Subject: Driverless carrier for film rolls

Hello,

We build factory machinery, and a cleanroom customer wants film rolls moved between process stations without anyone pushing a trolley. Please design an automated guided vehicle with a powered roller conveyor on top, plus the pallet that supports a roll by its core ends. We expect to build 20 a year. It should sit in the middle of the market: cost matters, but so does a clean, solid finish.

Payload is 150 kg on the pallet. Rolls are up to 400 mm in diameter and 600 mm wide, on 115 mm cores supported 644 mm apart. Station rollers are 550 mm above the floor, within 2 mm, and take pallets 700 mm wide and 430 mm long. Stations face each other across the aisle, so the vehicle must take a pallet from one and deliver it opposite without turning round. A hand-over may last 10 s.

With an empty pallet, keep within 1,300 x 1,100 x 950 mm and 320 kg. It must turn within a 1.7 m circle. The raised floor has 5 mm dips and allows 2 kN under any wheel. Magnetic tape and radio tags are already laid. We need at least 0.7 m/s and an 8-hour shift on 24 V; our charging bays give 20 A.

People walk the same aisles, so ISO 3691-4 applies. The vehicle must stop before it reaches a person in its path, hold still without power, and be pushable by hand when dead. It must not drip oil or build up static, and the outside must wipe clean. One technician should be able to change the battery with the conveyor in place.

We have sheet-metal, welding, machining and assembly shops, and regular suppliers of castings, mouldings, extrusions, printed parts, springs, grinding, coatings, circuit boards, drives and controls.

Regards,
Project purchasing

## Design

**Six wheels on a raised floor**

I start with weight. My budget is 244 kg with the pallet, but a tally of the parts runs nearer 279 kg, so I load everything for 430 kg laden. That is 4,218 N on the floor.

The 1.7 m circle settles the steering. A steered wheel at one end, turning the vehicle about an axle 375 mm behind the middle, would swing the far deck corner at √(925² + 500²) = 1,051 mm, a 2.1 m circle. Two driven wheels on the middle line let it turn about its own centre. The corner then swings at √(550² + 500²) = 743 mm, or 1.49 m across.

One caster at each end would be simplest. With the pallet against an end stop, though, the load's centre lies about 124 mm off the middle, and that end's casters carry about 2.1 kN standing and 2.5 kN in braking. One wheel may bear only 2 kN, so I use four casters, each rated at 200 kg. On an even floor each of the loaded pair bears 1.1 kN, or under 1.3 kN in braking. If an opposite caster hangs over a dip, one may reach about 1.5 kN.

Rigid drive wheels would hang in a 5 mm dip, so each wheel slides on two ground posts under two springs. A spring gives 9 N/mm × (114 − 75) mm = 351 N. With the unit's own weight, each wheel bears about 780 N. A 5 mm dip takes off 2 × 9 × 5 = 90 N. Travel is 10 mm down and 15 mm up, ending on rubber.

Ramping at 0.5 m/s² takes 215 N plus about 84 N of rolling drag: 299 N × 0.075 m / 2 = 11 N m a wheel. A 200 W motor with a 30:1 gearhead is rated at 16 N m there. At 3,000 rpm the 150 mm wheel runs at 0.78 m/s.

The wheel overhangs its outer bearing by 40 mm, so I keep that load out of the gearhead. A 25 mm axle in two 6205 bearings takes it: 780 N × 40.5 mm gives 21 MPa at the bearing. The gearhead's keyed shaft only brings torque.

**A deck that reaches past the bumpers**

The vehicle can correct its line only while it rolls forward or back, so it docks end-on. Closing up to a station at its side would need wheels that move sideways. The rollers therefore lie across the vehicle, and a pallet can run through from one end to the other. Idle lead-in rollers reach x = 585 mm, 30 mm beyond the rubber edges, so the deck comes nearest to the station.

Twelve 50 mm rollers at 85.7 mm pitch keep at least four under the pallet's flat bottom between the stops. Their tops are at 550 mm. The pallet's ends turn up 3 mm, enough for a 2 mm step. The pallet has 2 mm of play to each acetal guide. Each beam is 130 mm wide; the near one hides the chains. Its lip reaches down between the rollers and leaves about 4 mm beside each. Cut straight, it would leave 11.5 mm beside a roller's top, with the chain 15 mm away. ISO 13857 asks 10 mm to the chain for a gap of up to 6 mm, and more for a wider one.

The deck rests on a pedestal that flares to put its bolts 343 mm from the middle. When half the laden pallet's weight bears on the tip of each rail, the 3 mm web sees about 40 MPa at its cable notch, without counting its flanges.

**Driving and holding the pallet**

A motor in every roller would mean twelve drives and twelve cables. Round belts would be cleaner, but they can slip when the brake has to hold a laden pallet. I choose one 60 W gearmotor with a brake and 06B chain from roller to roller. Starting 174 kg at 0.5 m/s² needs about 140 N with drag, or 3.5 N m; the drive is rated at 6.5 N m. At 75 rpm the pallet moves at 0.2 m/s. The brake holds 0.3 × 40 = 12 N m, against 174 kg × 1.2 m/s² × 0.025 m = 5.2 N m in an emergency stop.

Chain in a cleanroom has a price: a stainless tray under all the loops and a case round the motor's chain. The tray's walls also keep fingers out from below.

A blade at each end rises 30 mm by a crank and stands 23 mm above the rollers. Steel on steel at a friction of 0.3 lets the rollers push with 174 × 9.81 × 0.3 = 510 N. A 6 mm bar under the sill carries that past the roller windows to the rails. If a control fault lets a laden pallet arrive unslowed, I estimate 194 MPa in that section, just under yield, and the surface of a window's corner will yield. This needs a test. The blade also needs a rubber face to soften the blow, of a thickness still to be worked out, and a wider slot to sink through, as the present one leaves 1.5 mm on each side. That slot also cuts the bar, so the test must be made with it widened.

**Stopping among people**

The wheel brakes give 0.64 × 30 / 0.075 = 256 N each, so 512 / 430 = 1.2 m/s². From 0.78 m/s, with 0.15 s of reaction, the stop takes about 375 mm. On a slippery floor with a dip I estimate 615 mm including allowances, so a scanner at each end watches 800 mm. Braking tips the vehicle with 430 × 1.2 × 0.52 m = 268 N m; I estimate at least 346 N m holding it down at the normal spring setting, and only 285 N m with the springs set hardest, which the drag's further 84 × 0.52 = 44 N m would overcome. It therefore travels with the pallet in mid-deck, which adds 4,218 × 0.124 = 523 N m. The controller lets it leave only while both load sensors under the deck see the pallet, or neither does. That keeps the pallet within 44 mm of the middle and the load's centre within 18 mm, which still adds 4,218 × 0.106 = 447 N m. The brakes close without power, and one hand lever lifts both for pushing.

**Making twenty, and getting back inside**

At 20 a year no mould or casting pattern pays. Bolted extrusions would avoid welding, but their slots collect dust. The frame is laser-cut S235, mostly 3 mm, with a 4 mm floor and 8 mm pads over the casters, welded and then powder coated. The deck's frame, rollers and outer panels are 304 stainless, as coating would wear under pallets and chains. Where bores must line up, the wheel carriers are milled from aluminium. Axles, posts and roller ends are turned. Motors, bearings, casters, chains, sensors and controls are bought.

The drive units are built on the bench and lowered into the chassis, the posts' flats into slots of the floor plate. Then come the electrical plate, pedestal and battery. The deck is wired as a unit and meets the chassis wiring at two keyed plugs. End plates, covers, housings and bumpers follow. Motor cables have slack for the suspension, housing leads have service loops, and slotted ducts hold the wires on the electrical plate.

For service, wheels and gearmotors drop out through the floor plate with the vehicle on jacks. The 20 kg battery unplugs behind one side cover and slides out behind the other.

**Against the brief**

- Volume, 20 a year: met; no piece needs a mould or casting pattern.
- Payload, 150 kg: met by the sums above; to be proved by a load test.
- Rolls and cores: met. The notches are 116 mm across and 644 mm apart, with 632 mm between the uprights. A 400 mm roll clears the pallet by about 50 mm.
- Station height and pallet size: met at 550 mm and 700 x 430 mm; the 2 mm level is to be checked on each vehicle.
- Delivery to the opposite station: through either end, but the gap at the contact edge is still to be checked. Each station's first roller must lie within 96 mm of the lead-in roller, axis to axis, so that the pallet's flat bottom is on it before the pallet's centre passes the last driven roller, 471 mm from the middle. With 50 mm station rollers that leaves 46 mm for the contact edge and its clearance, not the 65 mm that the size limit allows. Any further, and the pallet would dip onto the lead-in roller, which stands 1 mm lower, and lose its drive as its centre nears that roller. Moving from the stop to the last driven roller also takes 1,707 N × 0.165 m = 282 N m off what holds the vehicle's other end down, which is only 285 N m with the springs set hardest. The tilt at hand-over, and a lower limit for that setting, must be worked out before release.
- Hand-over in 10 s: met on paper. The longest run, from mid-deck until the pallet is past a 65 mm contact edge, is 585 + 65 + 215 = 865 mm, 4.4 s, plus 1 s for the blade.
- Size: met at 1,170 x 1,004 x 852 mm, screw heads included. The deck's contact edges may add up to 65 mm at each end.
- Mass, 320 kg: met at the 244 kg budget, and still met at 279 kg.
- Turning circle: met, 1.49 m, or 1.64 m with contact edges of 65 mm.
- Dips and wheel load: met, with about 1.5 kN at worst.
- Tape and tags: met, with two guide sensors and a tag reader 22 mm above the floor.
- Speed: met, 0.78 m/s.
- Eight hours on 24 V: met on paper, with three battery changes at full draw; the average is to be tested. One 60 Ah pack allows 180 W on average. The wheel and roller motors give 460 W at their shafts, so at about 80% efficiency they can take 460 / 0.8 = 575 W, and I allow 100 W more for controls and brakes. That empties it in 1,440 / 675 = 2.1 h, so two spare packs come with each vehicle. A fused lead comes with the spares, to charge each at a bay in 60 / 20 = 3 h. The three last 3 × 2.1 = 6.3 h even if all the motors run without a break. The first is charged again after 2.1 + 3 = 5.1 h, and carries on to 8.4 h. Charging stops would take too long, as 20 A × 24 V = 480 W puts back in an hour less than an hour's full draw.
- Charging at 20 A: met; the socket is rated for it.
- Stopping for a person ahead: to be tested; 615 of 800 mm on paper.
- ISO 3691-4: not met. The flanks have no guard, so turning on the spot is limited to marked zones at 0.3 m/s. The lead-in rollers stand ahead of the rubber edges, so docking stays under 0.15 m/s. Both are residual risks. Each flank needs a safety scanner over the corners' sweep, and each deck end a contact edge that reaches past its rollers; docking must then end just short of the station, with the edge clear of it. Still to be worked out are the scanners' places and fields, and the edges' depth, which must cover the stop from docking speed.
- Holding without power, and pushing by hand: met by the brakes, with 512 N, and their release, which leaves about 84 N of rolling drag; the gearheads' own drag is to be measured.
- Oil and static: tray, case, dissipative tyres and an earthing strap are provided; particles and discharge are to be tested.
- Wipe-clean outside: met on the coated or polished panels, with no outside cables, but not at the open corner seams of bumpers, beams and pallet, which hold dirt and must be welded shut or sealed.
- Battery change: met; the deck stays on.
- Cost: not costed; prices of the bought parts and our shop hours must be added up and set against the middle of the market.

The model that follows does not yet have the blades' rubber face with its wider slot, the flank scanners, the deck's contact edges, the closed corner seams or the spare packs' charging lead. Please hold its release until they are in.

design.py (build123d, millimetres) builds the pieces and their assembly, and ends with product, the parts list, where each made piece names the folder of its shop programs. Part 1 of 5:

FILE: design.py
"""Cleanroom AGV with a powered roller deck and a film-roll pallet.

x runs along the vehicle, with the screen at -x. Panels are drawn in the vehicle's frame, at the
front or on the near side (-y); the twin of each is the same piece, turned half round about z.
"""
import math
from itertools import pairwise

from build123d import *


# ---------------------------------------------------------------- sizes
CLEAR = {3: 3.4, 4: 4.5, 5: 5.5, 6: 6.6, 8: 9, 10: 11}  # ISO 273 medium
BEND_R = {1: 1, 1.5: 1.5, 2: 2, 3: 4, 4: 5}  # inside radius for each sheet thickness
WALL, SKIN, SHELL = 3, 2, 1.5  # frame plates, covers, orange housings
CLINCH_HOLE, RIVET_NUT, BUTTON_HOLE = {4: 5.4, 5: 6.4, 6: 8.7}, (6, 9, 12), 22.3  # rivet nut M4: shank, head, length
WELD_NUT_HOLE = 10.5  # takes the collar of a DIN 929 M8
M12_PLUG, M8_PLUG, GROMMET_HOLE, GROMMET_BORE = (15, 45), (10, 32), 22, 16  # IEC 61076-2, across and long; each passes a grommet
M27_PLUG, SOCKET_DEPTH = (27, 32, 60, 18), 9  # for battery and deck: thread, across, long, tail

# chassis
FLOOR_Z, FLOOR_T = 20, 4
FLOOR_TOP = FLOOR_Z + FLOOR_T
CORE_X, CORE_Y, CORE_TOP = 470, 400, 155
BODY_X, BODY_Y, BODY_HEM, BODY_TOP = 300, 450, 148, 235
INNER_Y, CEILING = CORE_Y - WALL, BODY_TOP - WALL
HATCH_X, HATCH_Y = 95, 350  # opening over the drive units
HAND_HOLE_X, HAND_HOLE = 210, (130, 620)
FLOOR_HOLE_X, FLOOR_HOLE, SIDE_HOLE_X, SIDE_HOLE = 335, (100, 300), 200, (130, 200)
WHEEL_WELL_Y, WHEEL_WELL, MOTOR_WELL, KEY_HOLE = 336, (160, 114), 130, 20
LEDGE_L, LEDGE_Y = 165, 430
RIB_X, RIB_Z = 130, 150
CASTER_X, CASTER_Y, CASTER_H, CASTER_WELL = 375, 280, 128, 178  # trailing inward, a caster still stands outside the pallet's centre
CASTER_D, CASTER_TRAIL, CASTER_TOP, CASTER_HOLES = 100, 36, (135, 110), (105, 80)
PAD_T, PAD_Y, STRIP_X, STRIP_W, TONGUE_Y = 8, 215, 306, 28, 80  # caster plate
PAD_TOP = CASTER_H + PAD_T
SKIRT_X, SKIRT_Z, SKIRT_TOP = 415, 18, 90
SKIRT_SCREW_X, EAR_SCREW_X, SKIRT_SCREW_Z, SKIRT_SCREW_STEP = 400, 435, 54, 23
BUMPER_X, BUMPER_Z = 517, 28
EDGE_Z, EDGE_RAIL, EDGE_NOSE, EDGE_LEAD_Y = 52, 10, 38, 120
EDGE_SCREWS, PROP_L = [(y, EDGE_Z) for y in (-380, -200, 0, 200, 380)], BUMPER_X - SKIN - CORE_X  # y, z
SCANNER_X, SCANNER_TOP, SCANNER_BODY, SCANNER_HEAD, SCANNER_HOLES = 504, 210, (80, 80, 50), (64, 45), (30, 56)
SCANNER_BRACKET_Y, SCANNER_BRACKET_SCREWS = 66, [(y, z) for y in (-54, 54) for z in (127, 145)]
GUIDE_X, READER_X, SENSOR_Z, SENSOR_SCREW_Y, SENSOR_SCREW_Z, SENSOR_FOOT = 432, 180, 22, 30, 54, 20
STRAP_X, STRAP_TAIL, STRAP_SCREW = 384, 20, (405, 100)
PLUG_BOX_X, PLUG_BOX, PLUG_BOX_SCREW, PLUG_PITCH = 372, (54, 150, 18), 66, 27
LOOM_Z, LOOM_YS, PILOT_Y, LOOP_X, LOOP_W, LOOP_Y = 100, (125, 150, 172), -100, 450, 40, 380  # cables under the caster plates, service loops on them
HOLDER_H = CASTER_H - LOOM_Z
RELEASE_X, RELEASE_Z, BRAKE_LEVER = 170, 190, 53  # the brakes' hand release, on the far side
BOWDEN_R = 50  # least bend radius of its cables

# drive units: stations are distances from the middle plane
WHEEL_D, WHEEL_W, TRACK, HUB_D, HUB_RECESS = 150, 50, 620, 110, 12
AXLE_Z, AXLE_D, AXLE_FIT, SPACER_D = WHEEL_D / 2, 25, 25.01, 32  # k6 under the bearings
BEARING_D, BEARING_W, BEARING_GAP = 52, 15, 30  # 6205
CARRIER_L, CARRIER_W, CARRIER_H, CARRIER_LIP = 170, 60, 70, 3
POST_X, POST_Y, POST_D, POST_THREAD, BUSH_D, BUSH_L = 62, 250, 20, 16, 23, 20
POST_FIT = 19.97  # 20 f7 in the ISO 3547 bushes
ADAPTER_L, ADAPTER_T, REGISTER, PILOT_D, GEARHEAD_PCD, ADAPTER_HOLES = 92, 16, 3, 40, 52, (76, 44)
GEAR_SHAFT_D, COLLAR_L, CARRIER_TAP, GEARHEAD_SINK = 14, 8, 16, (10, 9)
AXLE_KEY_L, KEY_W, KEY_DEPTH = 28, 8, 4  # DIN 6885 A
CARRIER_S = POST_Y - CARRIER_W / 2
GEARHEAD_S, BEARING_S = CARRIER_S - ADAPTER_T, CARRIER_S - REGISTER
OUTER_BEARING_S, HUB_S = BEARING_S + BEARING_W + BEARING_GAP, (TRACK - WHEEL_W) / 2
WASHER_S, WASHER_T = HUB_S + WHEEL_W - HUB_RECESS, 5
AXLE_S, AXLE_KEY_S = BEARING_S - COLLAR_L, HUB_S + 19
AXLE_L, AXLE_SEAT, AXLE_BORE = WASHER_S - 1 - AXLE_S, OUTER_BEARING_S + BEARING_W - AXLE_S, 32
MOTOR_S, BRAKE_S, ENCODER_S, TAIL_S = 138, 76, 42, 22
TRAVEL, BUFFER_T, BUFFER_D = 10, 6, 30
CARRIER_TOP = AXLE_Z + CARRIER_H / 2
SPRING_D, SPRING_WIRE, SPRING_COILS, SPRING_L, SPRING_FREE = 44, 4.5, 7.5, 75, 114  # 9 N/mm, 350 N as fitted: each drive wheel bears 780 N
SEAT_D, SEAT_T, SEAT_BORE, SEAT_HOLE, SEAT_SET = 46, 6, 20.5, 16.5, 5  # the nut sets the seat so far up or down, for 90 N a wheel
BUMP = TRAVEL + SEAT_SET
SEAT_Z, SLEEVE_L = CARRIER_TOP + SPRING_L, SPRING_L - BUFFER_T - BUMP
TENON_D, TENON_FLATS, TENON_L, FOOT_WASHER = POST_D - 1, 12, FLOOR_T - 0.5, (24, 8.4, 2)  # the washer is ISO 7093 M8
TENON_SLOT = (TENON_D + 2, TENON_FLATS + 0.5)  # long in x, so that the carrier sets the posts' distance
BRIDGE_T, BRIDGE_BOLT_X, BRIDGE_BOLT_Y = 6, 110, 18

# orange housings
HOUSING_X, HOUSING_NOSE, HOUSING_TOP, HOUSING_SLOPE = 503, 550, 300, 7
BOW = HOUSING_NOSE - HOUSING_X
BOW_R = (BODY_Y ** 2 + BOW ** 2) / (2 * BOW)
BOW_CENTRE, BOW_ANGLE = BOW_R - HOUSING_NOSE, math.degrees(math.asin(BODY_Y / BOW_R))
HOUSING_SCREWS = [(x, y) for y in (-417, 417) for x in (-455, -340)]
LAMP_Y, LAMP_Z, LAMP_L, LAMP_H = 328, 223, 108, 20
LAMP_SLOT = (LAMP_L + 1, LAMP_H + 1)
LAMP_ANGLE, LAMP_POST, LAMP_DEPTH = math.degrees(math.asin(LAMP_Y / BOW_R)), 55, 13
BOARD_T, LAMP_BOARD = 1.6, (122, 24)
SCREEN_U, SCREEN, SCREEN_BODY, SCREEN_GLASS = -154, (128, 186), (114, 172, 32), (102, 142)  # u: up the sloped top
GASKET_T, SCREEN_LIFT = 3, 2  # foam, squeezed by a third
CLAMP_U, CLAMP_SCREW_Y, CLAMP_DEPTH = -125, 75, SCREEN_BODY[2] - SCREEN_LIFT + SHELL
BUTTON_U, WELL_Y, WELL, WELL_DEPTH, STOP_BUTTON_Y, START_Y, KEY_Y = -154, 246, (64, 150), 10, 290, 232, 196
WINDOW_U, WINDOW_Y, WINDOW = -66, -188, (66, 188)
SOCKET_U, SOCKET_Y = -122, 362
REAR_BUTTON = (BUTTON_U, WELL_Y)  # turned with its housing, it lies on the near side, diagonally across from the front one

# pedestal
PEDESTAL_X, PEDESTAL_Y, DECK_Z = 290, 408, 457
FLARE_Z, FLARE_STEP, FLARE_X = 367, 316, 395
FOOT_BOLTS = [(x, -430) for x in (-207, 0, 207)]
SIDE_SCREWS = [(x, z) for x in (-240, 240) for z in (258, 398)]
DOOR, ISOLATOR_Y, ISOLATOR_Z = [(272, 269, 4), (272, 387, 4), (222, 387, 4), (222, 430, 10)], 355, 335
PEDESTAL_HOLE, PEDESTAL_HOLES = (350, 55), [(-195, 412), (195, 412)]  # they open into the deck bearers

# electrics
PANEL_X0, PANEL_X1, PANEL_Y, PILLAR_H = -275, 80, 390, 25
PANEL_Z = BODY_TOP + PILLAR_H + SKIN
PILLARS = [(x, y) for x in (-250, 55) for y in (-375, 375)]
DIN_X, DIN_H, DIN_FACE = -175, 7.5, -130
DIN_SCREWS = [(DIN_X, y) for y in (-365, -5, 365)]
DUCT_X, DUCT_W, DUCT_H, DUCT_Y0, DUCT_L, DUCT_PITCH = -60, 80, 60, 80, 280, 20
DUCT_SCREWS = [(DUCT_X, s * (DUCT_Y0 + d)) for s in (-1, 1) for d in (20, DUCT_L - 20)]
RISER = (70, 140)
DRIVER_X, DRIVER_W, WHEEL_DRIVER_Y, WHEEL_DRIVER_L, ROLLER_DRIVER_Y, ROLLER_DRIVER_L = 33, 66, 140, 120, -300, 96
BOARD_X, BOARD_Y, OUTPUT_BOARD, BOARD_HOLES, STANDOFF_L = 32, 280, (72, 148), (62, 138), 10
TERMINAL_X, TERMINAL_YS, SIGNAL_X, SIGNAL_Y = -30, [(k - 2.5) * DUCT_PITCH for k in range(6)], 29, -10  # on the board: supply, three brakes, two stop motors
BOARD_PROPS = [(-31, 0), (31, -30)]
BOARD_Z = PANEL_Z - SKIN + STANDOFF_L
BATTERY_X, BATTERY, BATTERY_FLANGE, BATTERY_HANDLE = 185, (160, 580, 110), (90, 630, 3), (110, 35)
BATTERY_SOCKET, BATTERY_SOCKET_Z = (36, 10), 38  # across, long; on the pack's far end, next to the main fuse
SHELF_TOP, SHELF_LIP, SHELF_PLAY, SHELF_HOLE, SHELF_HOLE_Y = 272, 26, 2, (110, 240), 145
SHELF_NEAR, SHELF_FAR, SHELF_FOOT, SHELF_RAMP, RAMP = -372, 340, 26, 42, 10  # RAMP: the slope of a lead-in, degrees
SHELF_SCREWS = [(BATTERY_X + dx, y) for dx in (-45, 45) for y in (SHELF_NEAR - 15, SHELF_FAR + 15)]
BATTERY_SCREWS = [(BATTERY_X + s * dx, y) for s in (-1, 1) for dx, y in ((25, -303), (35, 303))]  # the pack fits one way round only

# deck
DECK_X, DECK_Y, DECK_TOP, BEAM_Y, BEAM_LIP_Z, BEAM_APRON_Z = 550, 500, 600, 370, 553, 537  # between the rollers the lip reaches down to the apron's height
RAIL_X, RAIL_Y, RAIL_LIP_Z = 545, 432, 497
BEAM_SCREWS = [(x, 480) for x in (-507, -295, 295, 507)]
CHAIN_PITCH, CHAIN_ROLLER, CHAIN_PLATE, CHAIN_INSIDE, TEETH = 9.525, 6.35, 8.2, 5.72, 14  # ISO 606 06B-1
PITCH_R, TIP_D, TOOTH_W, TOOTH_SEAT, NECK_D = CHAIN_PITCH / 2 / math.sin(math.pi / TEETH), 46.3, 5.2, 3.25, 32
TOOTH_EASE = (2.5, 0.8)  # the teeth's side chamfer: radial, axial
ROLLERS, ROLLER_D, ROLLER_WALL, ROLLER_Z, ROLLER_PITCH = 12, 50, 1.5, 525, 9 * CHAIN_PITCH
ROLLER_XS = [(i - (ROLLERS - 1) / 2) * ROLLER_PITCH for i in range(ROLLERS)]
ROLLER_TOP, SHAFT_D, SHAFT_BAR = ROLLER_Z + ROLLER_D / 2, 12, 14
SMALL_BEARING_D, SMALL_BEARING_W, SMALL_SEAT = 28, 8, 27.99  # 6001 in M7
SPIGOT_D, SPIGOT_L, RIM_T, CAP_BORE = ROLLER_D - 2 * ROLLER_WALL + 0.08, 14, 2, 24  # knurled and pressed into the tube
TUBE_Y, HEAD_L, ROWS, CAP_GAP, END_PLAY, SLEEVE_D = -376, 42, (14, 32), 3, 0.4, 16
HEAD_GAP, SHAFT_FLOAT = RAIL_Y + TUBE_Y - HEAD_L, 2  # from each end of a deck roller to its shaft's end; from the shaft to the far rail
TUBE_L = RAIL_Y - SHAFT_FLOAT - HEAD_GAP - RIM_T - TUBE_Y
SHAFT_L, SHAFT_LEAD, SHAFT_FLATS, FLAT_L = 2 * RAIL_Y - SHAFT_FLOAT, 0.4, 10, 11.5
KEEPER = (8, 10)  # shoulder of the screw in a shaft's far end: the welded frame may be 2 mm narrow or 5 mm wide
COMB_X, COMB_T, COMB_Z, COMB_H = 505, 10, 511, 22
CROSS_X, CROSS_W, CROSS_H, BOLT_ACCESS = 343, 40, 30, 18
CROSS_TOP, DECK_BOLT_YS = DECK_Z + CROSS_H, (-250, 0, 250)
DRIVEN = 4  # the motor's chain runs over this roller and the next, counted from 0
MOTOR_X = ROLLER_XS[DRIVEN] + ROLLER_PITCH / 2
MOTOR_Z = ROLLER_Z - math.sqrt((9.5 * CHAIN_PITCH) ** 2 - (ROLLER_PITCH / 2) ** 2)
MOTOR_Y, MOTOR_PLATE_T, MOTOR_HOLES, MOTOR_BOX, MOTOR_L, ROLLER_BRAKE_L = -362, 4, 66, 45, 115, 34
TRAY_Y0, TRAY_Y1, TRAY_X, TRAY_SCREW_Y = COMB_T + 1 - RAIL_Y, -BEAM_Y, 513, -400
TRAY_T, TRAY_TOP, TRAY_GUARD_Z, CHAIN_HOLE, COLLAR_W, CHAIN_Y = 1, DECK_TOP - 10, BEAM_APRON_Z - 2, (118, 17), 6, TUBE_Y - ROWS[0]
CASE_L, CASE_W, CASE_Z, CASE_TOP, CASE_FOOT = 126, 20, 405, CROSS_TOP - 1, 376  # round the motor's chain
CASE_SCREWS = [(MOTOR_X + dx, CASE_FOOT + 9) for dx in (-25, 25)]
JUNCTION, JUNCTION_X, JUNCTION_Y, JUNCTION_LUG = (100, 100, 62), 25, -215, (30, 136, 4)  # the deck's leads end in this box, behind the near door
JUNCTION_SCREWS, JUNCTION_SOCKETS = [(0, JUNCTION_Y + dy) for dy in (-60, 60)], [(JUNCTION_X + dx, 415) for dx in (-25, 25)]
JUNCTION_FACE, TRUNK_HOLDERS = JUNCTION_Y - JUNCTION[1] / 2, (16, 200)
PAN_X, PAN_SCREW_Y, TRUNK_X, TRUNK_YS, CLIP_H = 360, 320, 3 * ROLLER_PITCH, (180, 195), 5.5
DECK_BOX_Z, DECK_BOX_X, DECK_BOX_SIZE, DECK_BOX_SCREW, DECK_PLUG_PITCH = 472, CROSS_X + CROSS_W / 2, (26, 170, 24), 75, 18
LOAD_SENSORS, LOAD_SENSOR_Z = [(s * 2 * ROLLER_PITCH, 0) for s in (-1, 1)], 505  # closer together than a pallet is long
SILL_TOP, SILL_X = 543, 497
SILL_BAR_T, SILL_BAR_X, SILL_BAR_KNEE, SILL_BAR_GAP = 6, 501, 345, 3  # the gap lies between its ends and the drip tray
SILL_BAR_Z = SILL_TOP - WALL - SILL_BAR_T
EAR_X, EAR_Y, RETURN_X = 508, RAIL_Y - 0.4, 520  # the screws draw the rails' free ends in to the ears
END_SCREWS = [(x, z) for x in (-522, 522) for z in (515, 570)]
LEAD_X, LEAD_Y, LEAD_Z, LEAD_TUBE = 560, 259, ROLLER_Z - 1, 148
LEAD_FOOT_X, LEAD_FOOT_Y = 532, 52
LEAD_FEET = [(-LEAD_FOOT_X, y + d) for y in (-LEAD_Y, LEAD_Y) for d in (-LEAD_FOOT_Y, LEAD_FOOT_Y)]
LEAD_SPAN = LEAD_TUBE + 2 * (RIM_T + CAP_GAP)
LEAD_WINDOW_R = 10  # the window's corners in the sill
ENTRY_Y, ENTRY_Z, ENTRY, ENTRY_SCREW = 402, 566, (12, 62, 25), 13
ENTRY_SCREWS = [(s * ENTRY_Y + d, ENTRY_Z) for s in (-1, 1) for d in (-ENTRY_SCREW, ENTRY_SCREW)]
LINK_Y, LINK_Z, LINK, LINK_SCREW, DOCK_Y, DOCK_Z = 101, 439, (14, 78, 32), 28, 30, 437
EYE_X, EYE_Y, EYE, EYE_FOOT, EYE_WINDOW, EYE_WINDOW_Z = 375, -396, (20, 46, 60), 17, (28, 24), 648
EYE_LEAD = (-EYE_X - EYE[0] / 2, EYE_Y)
EYE_SCREWS, EYE_FOOT_SCREWS = [(EYE_Y + d, 624) for d in (-12, 12)], [(EYE_FOOT - EYE_X, EYE_Y + d) for d in (-12, 12)]
SIDE_GUIDE, SIDE_GUIDE_X, SIDE_GUIDE_Z, SIDE_GUIDE_TIP = 18, 545, 575, 1.5
SIDE_GUIDE_HOLE, SIDE_GUIDE_SINK, SIDE_GUIDE_SEAT, STRUT_L = 6.6, 11, 5, RAIL_Y - BEAM_Y - SKIN  # the holes let the acetal grow
SIDE_GUIDE_RAMP = (SIDE_GUIDE - SIDE_GUIDE_TIP) / math.tan(math.radians(RAMP))
SIDE_GUIDE_SCREWS = [(s * x, SIDE_GUIDE_Z) for s in (-1, 1) for x in (2 * ROLLER_PITCH, 5 * ROLLER_PITCH, 500)]  # between the rollers, and behind each ramp
BUZZER_AT = (-455, -465)
RAIL_LEADS, RAIL_NOTCH = [(EYE_LEAD[0], 481), (-420, 481)], (24, 40)

STOP_X, STOP_Y, BLADE_W, BLADE_T = 526, 100, 120, 8
BLADE_SLOT = (BLADE_T + 3, BLADE_W + 4)
CRANK_R, CRANK_Z, CRANK_T, CRANK_X, PIN_D, PIN_L, PIN_THREAD, PIN_BUSH = 15, 474, 10, 510, 6, 12, 5, (10, 10)
GUIDE, GUIDE_Z, GUIDE_Y, GUIDE_GROOVE, GUIDE_HOLES = (2 * (DECK_X - WALL - STOP_X), 20, 65), 468, 64.5, 6, [(3, 26), (3, 40)]
STOP_PLATE_X, STOP_PLATE_T, BLADE_GROOVE, BLADE_FOOT = DECK_X - WALL - GUIDE[0], 5, BLADE_T + 0.5, 29
GUIDE_STUDS = [(STOP_Y + s * (GUIDE_Y + y), GUIDE_Z + z) for s in (-1, 1) for y, z in GUIDE_HOLES]
GAP_SENSOR = (-STOP_X, 0)  # flush in the sill, it sees a pallet that lies over the blade
WORM_HOLES = [(y, z) for y in (-29, 11) for z in (-14, 14)]
SWITCH_X, SWITCH_L = STOP_X - BLADE_T / 2 - 0.8, 40
SWITCHES = [(STOP_Y + 30, CRANK_Z - BLADE_FOOT + rise) for rise in (3, 2 * CRANK_R - 3)]  # the blade's foot passes each 3 mm from the end of its stroke

# pallet
PALLET_X, PALLET_L, PALLET_W, PALLET_H, PALLET_T = 0, 430, 700, 48, 4  # it travels in mid-deck
PALLET_HOLE, PALLET_HOLE_PITCH, SKID_L, SKID_RISE = (320, 130), 170, 30, 3
UPRIGHT_Y, UPRIGHT_W, UPRIGHT_T, UPRIGHT_H, HORN_W, HORN_DROP, NOTCH_R = 322, 218, 12, 302, 144, 33, 58

TURN = Rot(0, 0, 180)
UP, DOWN, FORE, AFT, NEAR, FAR = (0, 0, 1), (0, 0, -1), (-1, 0, 0), (1, 0, 0), (0, -1, 0), (0, 1, 0)
SLOPE = Plane(Location((-BODY_X, 0, HOUSING_TOP), (0, -HOUSING_SLOPE, 0)))  # the housing's top face
ON_END = (Align.CENTER, Align.CENTER, Align.MIN)


# ---------------------------------------------------------------- drawing aids
def level(z):
    """Sketch in x and y; the normal points up."""
    return Plane.XY.offset(z)


def across(x):
    """Sketch in y and z; the normal is +x."""
    return Plane.YZ.offset(x)


def along(y):
    """Sketch in x and z; the normal is -y."""
    return Plane.XZ.offset(-y)


def grid(width, height, u=0, v=0):
    return [(u + i * width / 2, v + j * height / 2) for i in (-1, 1) for j in (-1, 1)]


def twinned(spots):
    return [*spots, *((-x, -y) for x, y in spots)]


def polar(r, degrees, centre=(0, 0)):
    return centre[0] + r * math.cos(math.radians(degrees)), centre[1] + r * math.sin(math.radians(degrees))


def rect(plane, u0, u1, v0, v1, r=0):
    """A rectangle between its limits, with corners of radius r."""
    with BuildSketch(plane) as sketch:
        with Locations(((u0 + u1) / 2, (v0 + v1) / 2)):
            RectangleRounded(u1 - u0, v1 - v0, r) if r else Rectangle(u1 - u0, v1 - v0)
    return sketch.sketch


def pad(plane, size, spots=((0, 0),), r=0):
    """Rectangles of one size about their centres."""
    with BuildSketch(plane) as sketch:
        with Locations(*spots):
            RectangleRounded(*size[:2], r) if r else Rectangle(*size[:2])
    return sketch.sketch


def disc(plane, d, spots=((0, 0),)):
    with BuildSketch(plane) as sketch:
        with Locations(*spots):
            Circle(d / 2)
    return sketch.sketch


def hexagon(plane, flats):
    with BuildSketch(plane) as sketch:
        RegularPolygon(flats / 2, 6, major_radius=False)
    return sketch.sketch


def slot(plane, length, width, spots=((0, 0),), angle=0):
    with BuildSketch(plane) as sketch:
        with Locations(*spots):
            SlotOverall(length, width, rotation=angle)
    return sketch.sketch


def outline(plane, corners):
    """A polygon; a corner (u, v, r) is rounded."""
    if sum(a[0] * b[1] - a[1] * b[0] for a, b in pairwise([*corners, corners[0]])) < 0:
        corners = corners[::-1]
    with BuildSketch(plane) as sketch:
        Polygon(*(c[:2] for c in corners), align=None)
        for u, v, r in (c for c in corners if len(c) == 3):
            fillet(sketch.vertices().sort_by_distance((u, v, 0))[0], r)
    return sketch.sketch


def mirrored(half):
    """The corners of an outline that is symmetric about u = 0, from its half at +u."""
    return [*half, *((-c[0], *c[1:]) for c in half[::-1])]


def folded(plane, line, t):
    """Section of a bent sheet: the metal lies left of the line, and each corner is a bend."""
    path = [Vector(p) for p in line]
    lefts = [(b - a).normalized().rotate(Axis.Z, 90) for a, b in pairwise(path)]
    this, other = [line[0]], [tuple(path[0] + lefts[0] * t)[:2]]
    for p, (a, b) in zip(path[1:-1], pairwise(lefts)):
        q, outer = p + (a + b) * (t / (1 + a.dot(b))), a.cross(b).Z > 0
        this.append((p.X, p.Y, BEND_R[t] + t * outer))
        other.append((q.X, q.Y, BEND_R[t] + t * (not outer)))
    return outline(plane, [*this, line[-1], tuple(path[-1] + lefts[-1] * t)[:2], *other[::-1]])


def turned(*steps):
    """Half section of a round piece about z, from (diameter, z) corners."""
    return outline(Plane.XZ, [(d / 2, *rest) for d, *rest in steps])


def drill(plane, spots, d, depth):
    """Holes at the spots of a plane, reaching depth to both sides of it."""
    with Locations(plane), Locations(*spots):
        Hole(d / 2, depth)


def teeth(plane, phase=0):
    """06B sprocket, with a roller seat on the sketch's y axis."""
    step, flank = 360 / TEETH, CHAIN_PITCH - TOOTH_SEAT
    tip = math.degrees(math.acos((PITCH_R ** 2 + (TIP_D / 2) ** 2 - flank ** 2) / (PITCH_R * TIP_D)))
    with BuildSketch(plane) as sketch:
        with BuildLine():
            for a in (90 + phase + k * step for k in range(TEETH)):
                here, before, after = (Vector(polar(PITCH_R, a + d)) for d in (0, -step, step))
                first, last = (here + (other - here).normalized() * TOOTH_SEAT for other in (before, after))
                RadiusArc(polar(TIP_D / 2, a - step + tip), first, -flank)
                ThreePointArc(first, polar(PITCH_R - TOOTH_SEAT, a), last)
                RadiusArc(last, polar(TIP_D / 2, a + step - tip), -flank)
                RadiusArc(polar(TIP_D / 2, a + step - tip), polar(TIP_D / 2, a + tip), -TIP_D / 2)
        make_face()
    return sketch.sketch


def bowed(plane, stretch=1):
    """Plan of a housing, from its back at u = 0; stretch lays it on the sloped top."""
    corner, nose, r = (BODY_X - HOUSING_X) * stretch, (BODY_X - HOUSING_NOSE) * stretch, BEND_R[SHELL] + SHELL
    with BuildSketch(plane) as sketch:
        with BuildLine():
            FilletPolyline((corner, -BODY_Y), (0, -BODY_Y), (0, BODY_Y), (corner, BODY_Y), radius=r)
            ThreePointArc((corner, BODY_Y), (nose, 0), (corner, -BODY_Y))
        make_face()
    return sketch.sketch


def lamp_plane(side):
    """On the bowed face at a lamp's middle, looking out."""
    out = Vector(polar(1, 180 - side * LAMP_ANGLE))
    return Plane(Vector(BOW_CENTRE, 0, LAMP_Z) + out * BOW_R, x_dir=Vector(UP).cross(out), z_dir=out)


POSTS = twinned([(-POST_X, -POST_Y), (POST_X, -POST_Y)])
BRIDGE_BOLTS = twinned(grid(2 * BRIDGE_BOLT_X, 2 * BRIDGE_BOLT_Y, 0, -POST_Y))
CASTERS, SCANNER_SCREWS = grid(2 * CASTER_X, 2 * CASTER_Y), grid(*SCANNER_HOLES, -SCANNER_X)
CASTER_SCREWS = [spot for y in (-CASTER_Y, CASTER_Y) for spot in grid(*CASTER_HOLES, -CASTER_X, y)]
SENSOR_BRACKETS = [Pos(-GUIDE_X, 0, 0), TURN * Pos(-GUIDE_X, 0, 0), Pos(-READER_X, 0, 0)]
SENSOR_FEET = [tuple((b * Pos(SENSOR_FOOT, y)).position)[:2] for b in SENSOR_BRACKETS for y in (-SENSOR_SCREW_Y, SENSOR_SCREW_Y)]
SKIRT_SCREWS = [(x, SKIRT_SCREW_Z - dz) for x in (-SKIRT_SCREW_X, SKIRT_SCREW_X) for dz in (0, SKIRT_SCREW_STEP)]
SKIRT_NUTS = [spot for s, pair in ((-1, SKIRT_SCREWS[:2]), (1, SKIRT_SCREWS[2:])) for spot in (*pair, (s * EAR_SCREW_X, SKIRT_SCREW_Z))]
TRAY_SCREWS = [(x, TRAY_SCREW_Y) for x in (-CROSS_X, CROSS_X)]
PAN_SCREWS, BOARD_SCREWS = grid(2 * CROSS_X, 2 * PAN_SCREW_Y), [*grid(*BOARD_HOLES), *BOARD_PROPS]
STANDOFFS = [(BOARD_X + x, BOARD_Y + y) for x, y in BOARD_SCREWS]
GEARHEAD_SCREWS = [polar(GEARHEAD_PCD / 2, a) for a in (0, 90, 180, 270)]
DRIVER_SCREWS = [(DRIVER_X, y + s * (length / 2 - 5)) for y, length in ((-WHEEL_DRIVER_Y, WHEEL_DRIVER_L), (WHEEL_DRIVER_Y, WHEEL_DRIVER_L), (ROLLER_DRIVER_Y, ROLLER_DRIVER_L)) for s in (-1, 1)]


# ---------------------------------------------------------------- chassis
def make_floor_plate():
    base = level(FLOOR_Z)
    with BuildPart() as part:
        with BuildSketch(base):
            Rectangle(2 * CORE_X, 2 * CORE_Y)
            with Locations(*CASTERS):
                Circle(CASTER_WELL / 2, mode=Mode.SUBTRACT)
            with GridLocations(0, 2 * WHEEL_WELL_Y, 1, 2):
                RectangleRounded(*WHEEL_WELL, 8, mode=Mode.SUBTRACT)  # a wheel slides off its axle and drops out here
            RectangleRounded(MOTOR_WELL, 2 * GEARHEAD_S, 15, mode=Mode.SUBTRACT)  # and a gearmotor here
            with GridLocations(2 * SIDE_HOLE_X, 2 * CASTER_Y, 2, 2):
                RectangleRounded(*SIDE_HOLE, 20, mode=Mode.SUBTRACT)
            with GridLocations(2 * GUIDE_X + 26, 0, 2, 1):
                RectangleRounded(32, 190, 4, mode=Mode.SUBTRACT)  # guide bars
            with GridLocations(2 * READER_X + 82, 0, 2, 1):
                RectangleRounded(88, 240, 4, mode=Mode.SUBTRACT)  # tag reader
            with GridLocations(2 * FLOOR_HOLE_X, 0, 2, 1):
                RectangleRounded(*FLOOR_HOLE, 20, mode=Mode.SUBTRACT)
        extrude(amount=FLOOR_T)
        extrude(pad(base, TENON_SLOT, POSTS, 2), FLOOR_T, mode=Mode.SUBTRACT)
        drill(base, [*SENSOR_FEET, STRAP_SCREW], 4, FLOOR_T)
    return part.part


def make_side_wall():
    """The housings are screwed to the ledges at its ends."""
    web, step, relief = along(-INNER_Y), BODY_X - WALL, CORE_TOP - BEND_R[WALL] - WALL - 2
    with BuildPart() as part:
        extrude(outline(web, mirrored([(CORE_X, FLOOR_TOP), (CORE_X, relief), (BODY_X + 1, relief), (BODY_X + 1, CORE_TOP), (step, CORE_TOP), (step, CEILING)])), WALL)
        for x in (-CORE_X, CORE_X - LEDGE_L):
            extrude(folded(across(x), [(-INNER_Y, FLOOR_TOP), (-INNER_Y, CORE_TOP), (-LEDGE_Y, CORE_TOP)], WALL), LEDGE_L)
        drill(level(CORE_TOP), twinned(HOUSING_SCREWS), CLEAR[5] + 1, WALL)
        drill(web, [(0, AXLE_Z)], KEY_HOLE, WALL)  # a key reaches the axle screw here
        drill(web, [(RELEASE_X, RELEASE_Z)], GROMMET_HOLE, WALL)
    return part.part


def make_end_wall():
    face = across(-CORE_X)
    with BuildPart() as part:
        extrude(rect(face, -INNER_Y, INNER_Y, FLOOR_TOP, CORE_TOP), WALL)
        drill(face, EDGE_SCREWS, CLINCH_HOLE[4], WALL)
        drill(face, SCANNER_BRACKET_SCREWS, CLINCH_HOLE[5], WALL)
        drill(face, [(EDGE_LEAD_Y, EDGE_Z)], GROMMET_HOLE, WALL)
    return part.part


def make_caster_plate():
    """A pad in each corner, a strip under the bulkhead and a tongue for the plug box; cables drop through the bays between."""
    base, wall, back, front, tip = level(CASTER_H), WALL - CORE_X, STRIP_W / 2 - STRIP_X, -STRIP_W / 2 - STRIP_X, -PLUG_BOX_X - PLUG_BOX[0] / 2
    half = [(back, INNER_Y), (wall, INNER_Y, 8), (wall, PAD_Y), (front, PAD_Y, 12), (front, TONGUE_Y, 12), (tip, TONGUE_Y, 8)]
    with BuildPart() as part:
        extrude(outline(base, [*half, *((c[0], -c[1], *c[2:]) for c in half[::-1])]), PAD_T)
        extrude(pad(base, (50, 100), [((front + tip) / 2, 0)], 12), PAD_T, mode=Mode.SUBTRACT)
        drill(base, CASTERS[:2], 60, PAD_T)
        drill(base, CASTER_SCREWS, 8, PAD_T)
        drill(base, [(-PLUG_BOX_X, y) for y in (-PLUG_BOX_SCREW, PLUG_BOX_SCREW)], 4, PAD_T)
    return part.part


def make_bulkhead():
    face, wide = across(-BODY_X), BODY_Y - WALL
    with BuildPart() as part:
        extrude(outline(face, mirrored([(INNER_Y, PAD_TOP), (INNER_Y, CORE_TOP), (wide, CORE_TOP), (wide, CEILING, 5)])), WALL)
    return part.part


def make_rib():
    face = across(-RIB_X - WALL)
    with BuildPart() as part:
        extrude(rect(face, -INNER_Y, INNER_Y, RIB_Z, CEILING), WALL)
    return part.part


def make_chassis_top():
    top = level(BODY_TOP)
    with BuildPart() as part:
        extrude(folded(across(-BODY_X), [(BODY_Y, BODY_HEM), (BODY_Y, BODY_TOP), (-BODY_Y, BODY_TOP), (-BODY_Y, BODY_HEM)], WALL), 2 * BODY_X)
        extrude(pad(top, (2 * HATCH_X, 2 * HATCH_Y), r=10), -WALL, mode=Mode.SUBTRACT)
        extrude(pad(top, HAND_HOLE, twinned([(HAND_HOLE_X, 0)]), 20), -WALL, mode=Mode.SUBTRACT)
        drill(top, BRIDGE_BOLTS + twinned(FOOT_BOLTS), WELD_NUT_HOLE, WALL)
        drill(top, PILLARS + SHELF_SCREWS, CLINCH_HOLE[5], WALL)
        drill(along(BODY_Y), [(-RELEASE_X, RELEASE_Z)], BUTTON_HOLE, WALL)
    return part.part


def make_battery_shelf():
    """The pack rides up the ramp at the near end, and runs between the lips to a stop."""
    deep, length, _ = BATTERY
    side, under, foot, knee, stop = deep / 2 + SHELF_PLAY + SKIN, SHELF_TOP - SKIN, BODY_TOP + SKIN, SHELF_NEAR + SHELF_RAMP, BATTERY_FLANGE[1] / 2 + 0.5 + SKIN
    x0, x1, rim, nose = BATTERY_X - side, BATTERY_X + side, SHELF_TOP + SHELF_LIP, SHELF_TOP - SHELF_RAMP * math.tan(math.radians(RAMP))
    with BuildPart() as part:
        extrude(folded(across(BATTERY_X), [(SHELF_FAR + SHELF_FOOT, foot), (SHELF_FAR, foot), (SHELF_FAR, SHELF_TOP), (knee, SHELF_TOP), (SHELF_NEAR, nose),
                                           (SHELF_NEAR, foot), (SHELF_NEAR - SHELF_FOOT, foot)], SKIN), deep / 2, both=True)
        extrude(folded(along(length / 2), [(x0, rim), (x0, under), (x1, under), (x1, rim)], SKIN), length)
        extrude(rect(level(SHELF_TOP), BATTERY_X - 18, BATTERY_X + 18, stop - 7, CORE_Y), BODY_TOP - SHELF_TOP, mode=Mode.SUBTRACT)
        extrude(folded(across(BATTERY_X), [(stop - 15, under), (stop, under), (stop, SHELF_TOP + 15)], SKIN), 15, both=True)
        extrude(pad(level(SHELF_TOP), SHELF_HOLE, [(BATTERY_X, y) for y in (-SHELF_HOLE_Y, SHELF_HOLE_Y)], 15), -SKIN, mode=Mode.SUBTRACT)
        drill(level(SHELF_TOP), BATTERY_SCREWS, CLINCH_HOLE[6], SKIN)
        drill(level(BODY_TOP), SHELF_SCREWS, CLEAR[5] + 1, SKIN)
    return part.part


def make_skirt_bracket():
    """Symmetric about the middle screw, so that it fits all four corners."""
    face, heel, reach = -BODY_Y + SKIN, 20 - SKIRT_SCREW_X, SKIRT_SCREW_STEP + 8
    with BuildPart() as part:
        extrude(folded(level(-reach), [(-EAR_SCREW_X - 12, face), (heel, face), (heel, -CORE_Y)], WALL), 2 * reach)
        drill(along(face), [(-EAR_SCREW_X, 0), *((-SKIRT_SCREW_X, k * SKIRT_SCREW_STEP) for k in (-1, 0, 1))], CLINCH_HOLE[5], WALL)
    return part.part


def make_skirt():
    with BuildPart() as part:
        extrude(folded(across(-SKIRT_X), [(-CORE_Y - 1, SKIRT_TOP), (-BODY_Y, SKIRT_TOP), (-BODY_Y, SKIRT_Z)], SKIN), 2 * SKIRT_X)
        drill(along(-BODY_Y), SKIRT_SCREWS, 6, SKIN)
    return part.part


def make_bumper():
    """The edge rail's screws hold its face to five props on the end wall; all its screws are outside."""
    bend = BEND_R[SKIN] + SKIN
    nose, side, tail, back, hem = -BUMPER_X + bend, BODY_Y - bend, -SKIRT_X - 1, CORE_Y - 10, SKIRT_TOP - bend - 1
    with BuildPart() as part:
        extrude(folded(along(back), [(-CORE_X - 1, SKIRT_TOP - 20), (-CORE_X - 1, SKIRT_TOP), (nose + 10, SKIRT_TOP)], SKIN), 2 * back)
        extrude(folded(along(side), [(nose + 20, SKIRT_TOP), (-BUMPER_X, SKIRT_TOP), (-BUMPER_X, BUMPER_Z)], SKIN), 2 * side)
        extrude(folded(across(nose), [(BODY_Y, BUMPER_Z), (BODY_Y, SKIRT_TOP), (-BODY_Y, SKIRT_TOP), (-BODY_Y, BUMPER_Z)], SKIN), 30)
        for y0, y1, ear in ((-side, -CORE_Y - 1, [(-side + 10, SKIRT_TOP), (-BODY_Y, SKIRT_TOP), (-BODY_Y, BUMPER_Z)]),
                            (CORE_Y + 1, side, [(BODY_Y, BUMPER_Z), (BODY_Y, SKIRT_TOP), (side - 10, SKIRT_TOP)])):
            extrude(folded(across(nose), ear, SKIN), tail - nose)
            extrude(rect(level(SKIRT_TOP), nose, tail, y0, y1), -SKIN)
        extrude(rect(across(-BUMPER_X), -BODY_Y, BODY_Y, BUMPER_Z, hem), SKIN)  # the face closes the corners; their seams are left unwelded
        drill(along(0), [(-EAR_SCREW_X, SKIRT_SCREW_Z)], 6, BODY_Y)
        drill(across(-BUMPER_X), EDGE_SCREWS, 5, SKIN)
        drill(across(-BUMPER_X), [(EDGE_LEAD_Y, EDGE_Z)], GROMMET_HOLE, SKIN)
    return part.part


def make_scanner_bracket():
    """The scanner hangs between its two legs."""
    x, gap, low = -CORE_X - WALL, SCANNER_BODY[1] / 2 + 2, SCANNER_BRACKET_SCREWS[0][1] - 10
    with BuildPart() as part:
        extrude(folded(along(0), [(-CORE_X, low), (-CORE_X, SCANNER_TOP + WALL), (-SCANNER_X - 25, SCANNER_TOP + WALL)], WALL), SCANNER_BRACKET_Y, both=True)
        extrude(rect(level(low), x - 7, 10 - CORE_X, -gap, gap, 2), SCANNER_TOP, mode=Mode.SUBTRACT)
        drill(across(x), SCANNER_BRACKET_SCREWS, CLEAR[5], WALL)
        drill(level(SCANNER_TOP), SCANNER_SCREWS, CLEAR[4], WALL)
    return part.part


def make_sensor_bracket():
    half = SENSOR_SCREW_Y + 12
    with BuildPart() as part:
        extrude(folded(along(half), [(0, SENSOR_SCREW_Z + 10), (0, FLOOR_TOP), (SENSOR_FOOT + 10, FLOOR_TOP)], SKIN), 2 * half)
        drill(across(0), [(y, SENSOR_SCREW_Z) for y in (-SENSOR_SCREW_Y, SENSOR_SCREW_Y)], CLEAR[4], SKIN)
        drill(level(FLOOR_TOP), [(SENSOR_FOOT, y) for y in (-SENSOR_SCREW_Y, SENSOR_SCREW_Y)], CLEAR[4], SKIN)
    return part.part


# ---------------------------------------------------------------- drive unit: z is the wheel's axis, pointing out
def make_carrier():
    with BuildPart() as part:
        Box(CARRIER_L, CARRIER_H, CARRIER_W, align=ON_END)
        revolve(turned((0, 0), (BEARING_D + 1, 0), (BEARING_D, 0.5), (BEARING_D, CARRIER_W - CARRIER_LIP), (BEARING_D - 6, CARRIER_W - CARRIER_LIP),
                       (BEARING_D - 6, CARRIER_W), (0, CARRIER_W)), mode=Mode.SUBTRACT)
        for y in (-CARRIER_H / 2, CARRIER_H / 2):
            with Locations(Plane((0, y, CARRIER_W / 2), x_dir=AFT, z_dir=(0, y, 0))), GridLocations(2 * POST_X, 0, 2, 1):
                CounterSinkHole(BUSH_D / 2, BUSH_D / 2 + 0.5, CARRIER_H, 90)
        drill(Plane.XY, grid(*ADAPTER_HOLES), 6, CARRIER_TAP)
    return part.part


def make_adapter():
    """Centres the gearhead on the inner bearing, and holds that bearing in."""
    with BuildPart() as part:
        Box(ADAPTER_L, CARRIER_H, ADAPTER_T, align=ON_END)
        with Locations(level(ADAPTER_T)):
            CounterBoreHole(PILOT_D / 2, BEARING_D / 2, REGISTER)
            with Locations(*GEARHEAD_SCREWS):
                CounterBoreHole(CLEAR[5] / 2, GEARHEAD_SINK[0] / 2, GEARHEAD_SINK[1])
        drill(Plane.XY, grid(*ADAPTER_HOLES), CLEAR[6], ADAPTER_T)
    return part.part


AXLE_OUTSIDE = [(SPACER_D - 1, 0), (SPACER_D, 0.5), (SPACER_D, COLLAR_L), (AXLE_FIT, COLLAR_L), (AXLE_FIT, AXLE_SEAT), (AXLE_D - 0.04, AXLE_SEAT),
                (AXLE_D - 0.04, AXLE_L - 1), (AXLE_D - 2.04, AXLE_L)]
AXLE_THREAD, GEAR_KEYWAY = 24, (5, 9.3, 21)  # width, reach from the axis, length: DIN 6885
KEYWAY_RELIEF = (19.5, 4)  # across, wide: the slotting tool runs out into this groove


def make_axle():
    (width, reach, length), (relief, run_out) = GEAR_KEYWAY, KEYWAY_RELIEF
    with BuildPart() as part:
        revolve(turned(*AXLE_OUTSIDE, (10, AXLE_L), (10, AXLE_L - AXLE_THREAD), (0, AXLE_L - AXLE_THREAD),
                       (0, AXLE_BORE), (GEAR_SHAFT_D, AXLE_BORE), (GEAR_SHAFT_D, 0.5), (GEAR_SHAFT_D + 1, 0)))
        extrude(disc(level(length), relief), run_out, mode=Mode.SUBTRACT)
        extrude(rect(Plane.XY, 0, reach, -width / 2, width / 2), length, mode=Mode.SUBTRACT)
        extrude(slot(across(AXLE_D / 2 - KEY_DEPTH), AXLE_KEY_L, KEY_W, [(0, AXLE_KEY_S - AXLE_S)], 90), KEY_DEPTH, mode=Mode.SUBTRACT)
    return part.part


HUB_OUTSIDE, HUB_POCKET, HUB_KEYWAY = [(HUB_D - 2, 0), (HUB_D, 1), (HUB_D, WHEEL_W - 1), (HUB_D - 2, WHEEL_W)], 90, (KEY_W, 15.8)


def make_wheel_hub():
    floor, (width, reach) = WHEEL_W - HUB_RECESS, HUB_KEYWAY
    with BuildPart() as part:
        revolve(turned(*HUB_OUTSIDE, (HUB_POCKET, WHEEL_W), (HUB_POCKET, floor), (AXLE_D, floor), (AXLE_D, 0.5), (AXLE_D + 1, 0)))
        extrude(rect(Plane.XY, 0, reach, -width / 2, width / 2), floor, mode=Mode.SUBTRACT)
    return part.part


def ring(d, bore, length):
    with BuildPart() as part:
        Cylinder(d / 2, length, align=ON_END)
        Hole(bore / 2)
    return part.part


INNER_SPACER = (SPACER_D, AXLE_D + 0.5, BEARING_GAP)
OUTER_SPACER = (BEARING_D - 0.2, BEARING_D - 6, BEARING_GAP - 0.2)
WHEEL_SPACER = (SPACER_D, AXLE_D + 0.5, HUB_S - OUTER_BEARING_S - BEARING_W)
AXLE_WASHER = (38, 10.5, WASHER_T)


def make_inner_spacer():
    return ring(*INNER_SPACER)


def make_outer_spacer():
    return ring(*OUTER_SPACER)


def make_wheel_spacer():
    return ring(*WHEEL_SPACER)


def make_axle_washer():
    return ring(*AXLE_WASHER)


POST_L, POST_SHOULDER, POST_TAP, POST_RELIEF = BODY_TOP - FLOOR_TOP, SEAT_Z - SEAT_SET - FLOOR_TOP, 18, (13, 4)
POST_FOOT = [(TENON_D - 1, -TENON_L), (TENON_D, 0.5 - TENON_L), (TENON_D, 0), (POST_FIT, 1)]


def make_post():
    """Ground where the bushes run. The flats of its foot stand in a slot of the floor plate, which holds it while screws and nut are turned.
    The shoulder limits the preload, so that the springs cannot lift the casters."""
    (neck, width), start = POST_RELIEF, POST_SHOULDER
    with BuildPart() as part:
        revolve(turned((0, -TENON_L), *POST_FOOT, (POST_FIT, start), (neck, start), (neck, start + width), (POST_THREAD, start + width),
                       (POST_THREAD, POST_L - 1), (POST_THREAD - 2, POST_L), (0, POST_L)))
        extrude(pad(Plane.XY, (POST_D, POST_D), twinned([(0, (TENON_FLATS + POST_D) / 2)])), -TENON_L, mode=Mode.SUBTRACT)
        for z in (-TENON_L, POST_L):
            drill(level(z), [(0, 0)], 8, POST_TAP)
    return part.part


SEAT_OUTSIDE = [(BUFFER_D - 1, -SLEEVE_L), (BUFFER_D, 0.5 - SLEEVE_L), (BUFFER_D, 0), (SEAT_D, 0), (SEAT_D, SEAT_T)]
SEAT_INSIDE = [(SEAT_BORE + 1, -SLEEVE_L), (SEAT_BORE, 0.5 - SLEEVE_L), (SEAT_BORE, 0), (SEAT_HOLE, 0), (SEAT_HOLE, SEAT_T)]


def make_spring_seat():
    """Its sleeve guides the spring and ends the upward travel."""
    with BuildPart() as part:
        revolve(turned(*SEAT_OUTSIDE, *SEAT_INSIDE[::-1]))
    return part.part


def make_spring():
    return ring(SPRING_D, SPRING_D - 2 * SPRING_WIRE, SPRING_L)


def make_buffer():
    return ring(BUFFER_D, POST_D + 0.6, BUFFER_T)

def make_bridge():
    with BuildPart() as part:
        extrude(pad(Plane.XY, (2 * BRIDGE_BOLT_X + 28, 2 * BRIDGE_BOLT_Y + 28), r=8), BRIDGE_T)
        drill(Plane.XY, [(-POST_X, 0), (POST_X, 0), *grid(2 * BRIDGE_BOLT_X, 2 * BRIDGE_BOLT_Y)], CLEAR[8], BRIDGE_T)
        drill(Plane.XY, [(0, 0)], 32, BRIDGE_T)
    return part.part


# ---------------------------------------------------------------- orange housings
def make_housing_floor():
    base = level(CORE_TOP)
    with BuildPart() as part:
        extrude(bowed(Plane((-BODY_X, 0, CORE_TOP))), SHELL)
        extrude(rect(base, 8 - CORE_X, -BODY_X - 25, 5 - CORE_Y, CORE_Y - 5, 10), SHELL, mode=Mode.SUBTRACT)
        extrude(rect(base, -SCANNER_X - SCANNER_HEAD[0] / 2 - 4, 20 - CORE_X, -SCANNER_BRACKET_Y - 4, SCANNER_BRACKET_Y + 4, 5), SHELL, mode=Mode.SUBTRACT)
        drill(base, HOUSING_SCREWS, CLINCH_HOLE[5], SHELL)
    return part.part


def make_housing_frame():
    """Back and cheeks."""
    front = SHELL + 0.1 - HOUSING_X
    with BuildPart() as part:
        extrude(folded(level(CORE_TOP + SHELL), [(front, -BODY_Y), (-BODY_X, -BODY_Y), (-BODY_X, BODY_Y), (front, BODY_Y)], SHELL), HOUSING_TOP - CORE_TOP)
        split(bisect_by=SLOPE.offset(-SHELL), keep=Keep.BOTTOM)
    return part.part


def make_housing_face():
    with BuildPart() as part:
        with BuildSketch(level(CORE_TOP + SHELL)):
            with BuildLine():
                arcs = [CenterArc((BOW_CENTRE, 0), r, 180 - BOW_ANGLE, 2 * BOW_ANGLE) for r in (BOW_R, BOW_R - SHELL)]
                for end in (0, 1):
                    Line(arcs[0] @ end, arcs[1] @ end)
            make_face()
        extrude(amount=HOUSING_TOP - CORE_TOP, dir=UP)
        split(bisect_by=SLOPE.offset(-SHELL), keep=Keep.BOTTOM)
        for side in (-1, 1):
            extrude(slot(lamp_plane(side), *LAMP_SLOT), 5, both=True, mode=Mode.SUBTRACT)
    return part.part


STRETCH = 1 / math.cos(math.radians(HOUSING_SLOPE))
BUTTONS = [(BUTTON_U, y) for y in (STOP_BUTTON_Y, START_Y, KEY_Y)]


def make_front_top():
    with BuildPart() as part:
        extrude(bowed(SLOPE, STRETCH), -SHELL)
        extrude(pad(SLOPE, (SCREEN_BODY[0] + 1, SCREEN_BODY[1] + 1), [(SCREEN_U, 0)], 2), -SHELL, mode=Mode.SUBTRACT)
        extrude(pad(SLOPE, (WINDOW[0] - 20, WINDOW[1] - 20), [(WINDOW_U, WINDOW_Y)], 4), -SHELL, mode=Mode.SUBTRACT)
        extrude(pad(SLOPE, WELL, [(BUTTON_U, WELL_Y)], 3), -SHELL, mode=Mode.SUBTRACT)
    return part.part


def make_rear_top():
    with BuildPart() as part:
        extrude(bowed(SLOPE, STRETCH), -SHELL)
        drill(SLOPE, [(SOCKET_U, SOCKET_Y), REAR_BUTTON], BUTTON_HOLE, SHELL)
    return part.part


def make_button_well():
    """Sunk in the front top; the stop button's head stands proud of it."""
    (x, y), floor, bend = (size / 2 + SHELL for size in WELL), -WELL_DEPTH - SHELL, BEND_R[SHELL] + SHELL
    with BuildPart() as part:
        extrude(folded(along(0), [(-x, -SHELL), (-x, floor), (x, floor), (x, -SHELL)], SHELL), y - bend, both=True)
        extrude(folded(across(0), [(-y, -SHELL), (-y, floor), (y, floor), (y, -SHELL)], SHELL), x - bend, both=True)
        drill(level(floor), [(0, at - WELL_Y) for _, at in BUTTONS], BUTTON_HOLE, SHELL)
    return part.part


def make_radio_window():
    with BuildPart() as part:
        extrude(pad(Plane.XY, WINDOW, r=3), SKIN)
    return part.part


def make_screen_clamp():
    """Screwed tight to the screen's back, it draws the bezel down on its gasket."""
    half, deep = SCREEN_BODY[1] / 2 + 6, CLAMP_DEPTH
    with BuildPart() as part:
        extrude(folded(across(-15), [(-half, -SHELL), (-half, -deep), (half, -deep), (half, -SHELL)], SHELL), 30)
        drill(level(-deep), [(0, -CLAMP_SCREW_Y), (0, CLAMP_SCREW_Y)], CLEAR[4], SHELL)
    return part.part


def make_lamp_lens():
    """The flange follows the inside of the bowed face; the posts carry the board."""
    posts = [(-LAMP_POST, 0), (LAMP_POST, 0)]
    with BuildPart() as part:
        extrude(pad(level(-5), (LAMP_L + 20, LAMP_H + 14), r=6), 5)
        extrude(disc(along(LAMP_H), 2 * (BOW_R - SHELL - 0.1), [(0, -BOW_R)]), 2 * LAMP_H, mode=Mode.INTERSECT)
        extrude(slot(level(-4), LAMP_L, LAMP_H), 5.5)
        fillet(part.edges().group_by(Axis.Z)[-1], 1.2)
        extrude(disc(level(-LAMP_DEPTH), 7.5, posts), LAMP_DEPTH - 5)
        drill(level(-LAMP_DEPTH), posts, 2.4, 9)
    return part.part


def make_lamp_board():
    with BuildPart() as part:
        extrude(pad(Plane.XY, LAMP_BOARD), BOARD_T)
        drill(Plane.XY, [(-LAMP_POST, 0), (LAMP_POST, 0)], 3.2, BOARD_T)
    return part.part


# ---------------------------------------------------------------- pedestal
FLARE = [(-PEDESTAL_X, DECK_Z), (-FLARE_X, DECK_Z), (-FLARE_STEP, FLARE_Z), (-PEDESTAL_X, FLARE_Z)]


def make_pedestal_side():
    web, bend = WALL - PEDESTAL_Y, BEND_R[WALL] + WALL
    with BuildPart() as part:
        extrude(folded(across(-PEDESTAL_X), [(1 - BODY_Y, BODY_TOP), (web, BODY_TOP), (web, DECK_Z)], WALL), 2 * PEDESTAL_X)
        extrude(outline(along(web), mirrored([(PEDESTAL_X, FLARE_Z), (FLARE_STEP, FLARE_Z, bend), (FLARE_X, DECK_Z, bend)])), WALL)
        extrude(outline(along(web), mirrored(DOOR)), WALL, mode=Mode.SUBTRACT)  # the battery's door
        drill(along(web), SIDE_SCREWS, CLINCH_HOLE[5], WALL)
        drill(level(BODY_TOP), FOOT_BOLTS, CLEAR[8] + 1, WALL)
    return part.part


def make_pedestal_front():
    face = across(-PEDESTAL_X)
    with BuildPart() as part:
        extrude(rect(face, WALL - PEDESTAL_Y, PEDESTAL_Y - WALL, BODY_TOP, DECK_Z), WALL)
        extrude(pad(face, PEDESTAL_HOLE, PEDESTAL_HOLES, 20), WALL, mode=Mode.SUBTRACT)
    return part.part


def make_pedestal_back():
    face = across(PEDESTAL_X - WALL)
    with BuildPart() as part:
        extrude(rect(face, WALL - PEDESTAL_Y, PEDESTAL_Y - WALL, BODY_TOP, DECK_Z), WALL)
        extrude(pad(face, PEDESTAL_HOLE, PEDESTAL_HOLES, 20), WALL, mode=Mode.SUBTRACT)
        drill(face, [(ISOLATOR_Y, ISOLATOR_Z)], BUTTON_HOLE, WALL)
    return part.part


def make_deck_bearer():
    half = PEDESTAL_Y - WALL
    with BuildPart() as part:
        extrude(folded(along(half), FLARE, WALL), 2 * half)
        drill(level(DECK_Z), [(-CROSS_X, y) for y in DECK_BOLT_YS], WELD_NUT_HOLE, WALL)
    return part.part
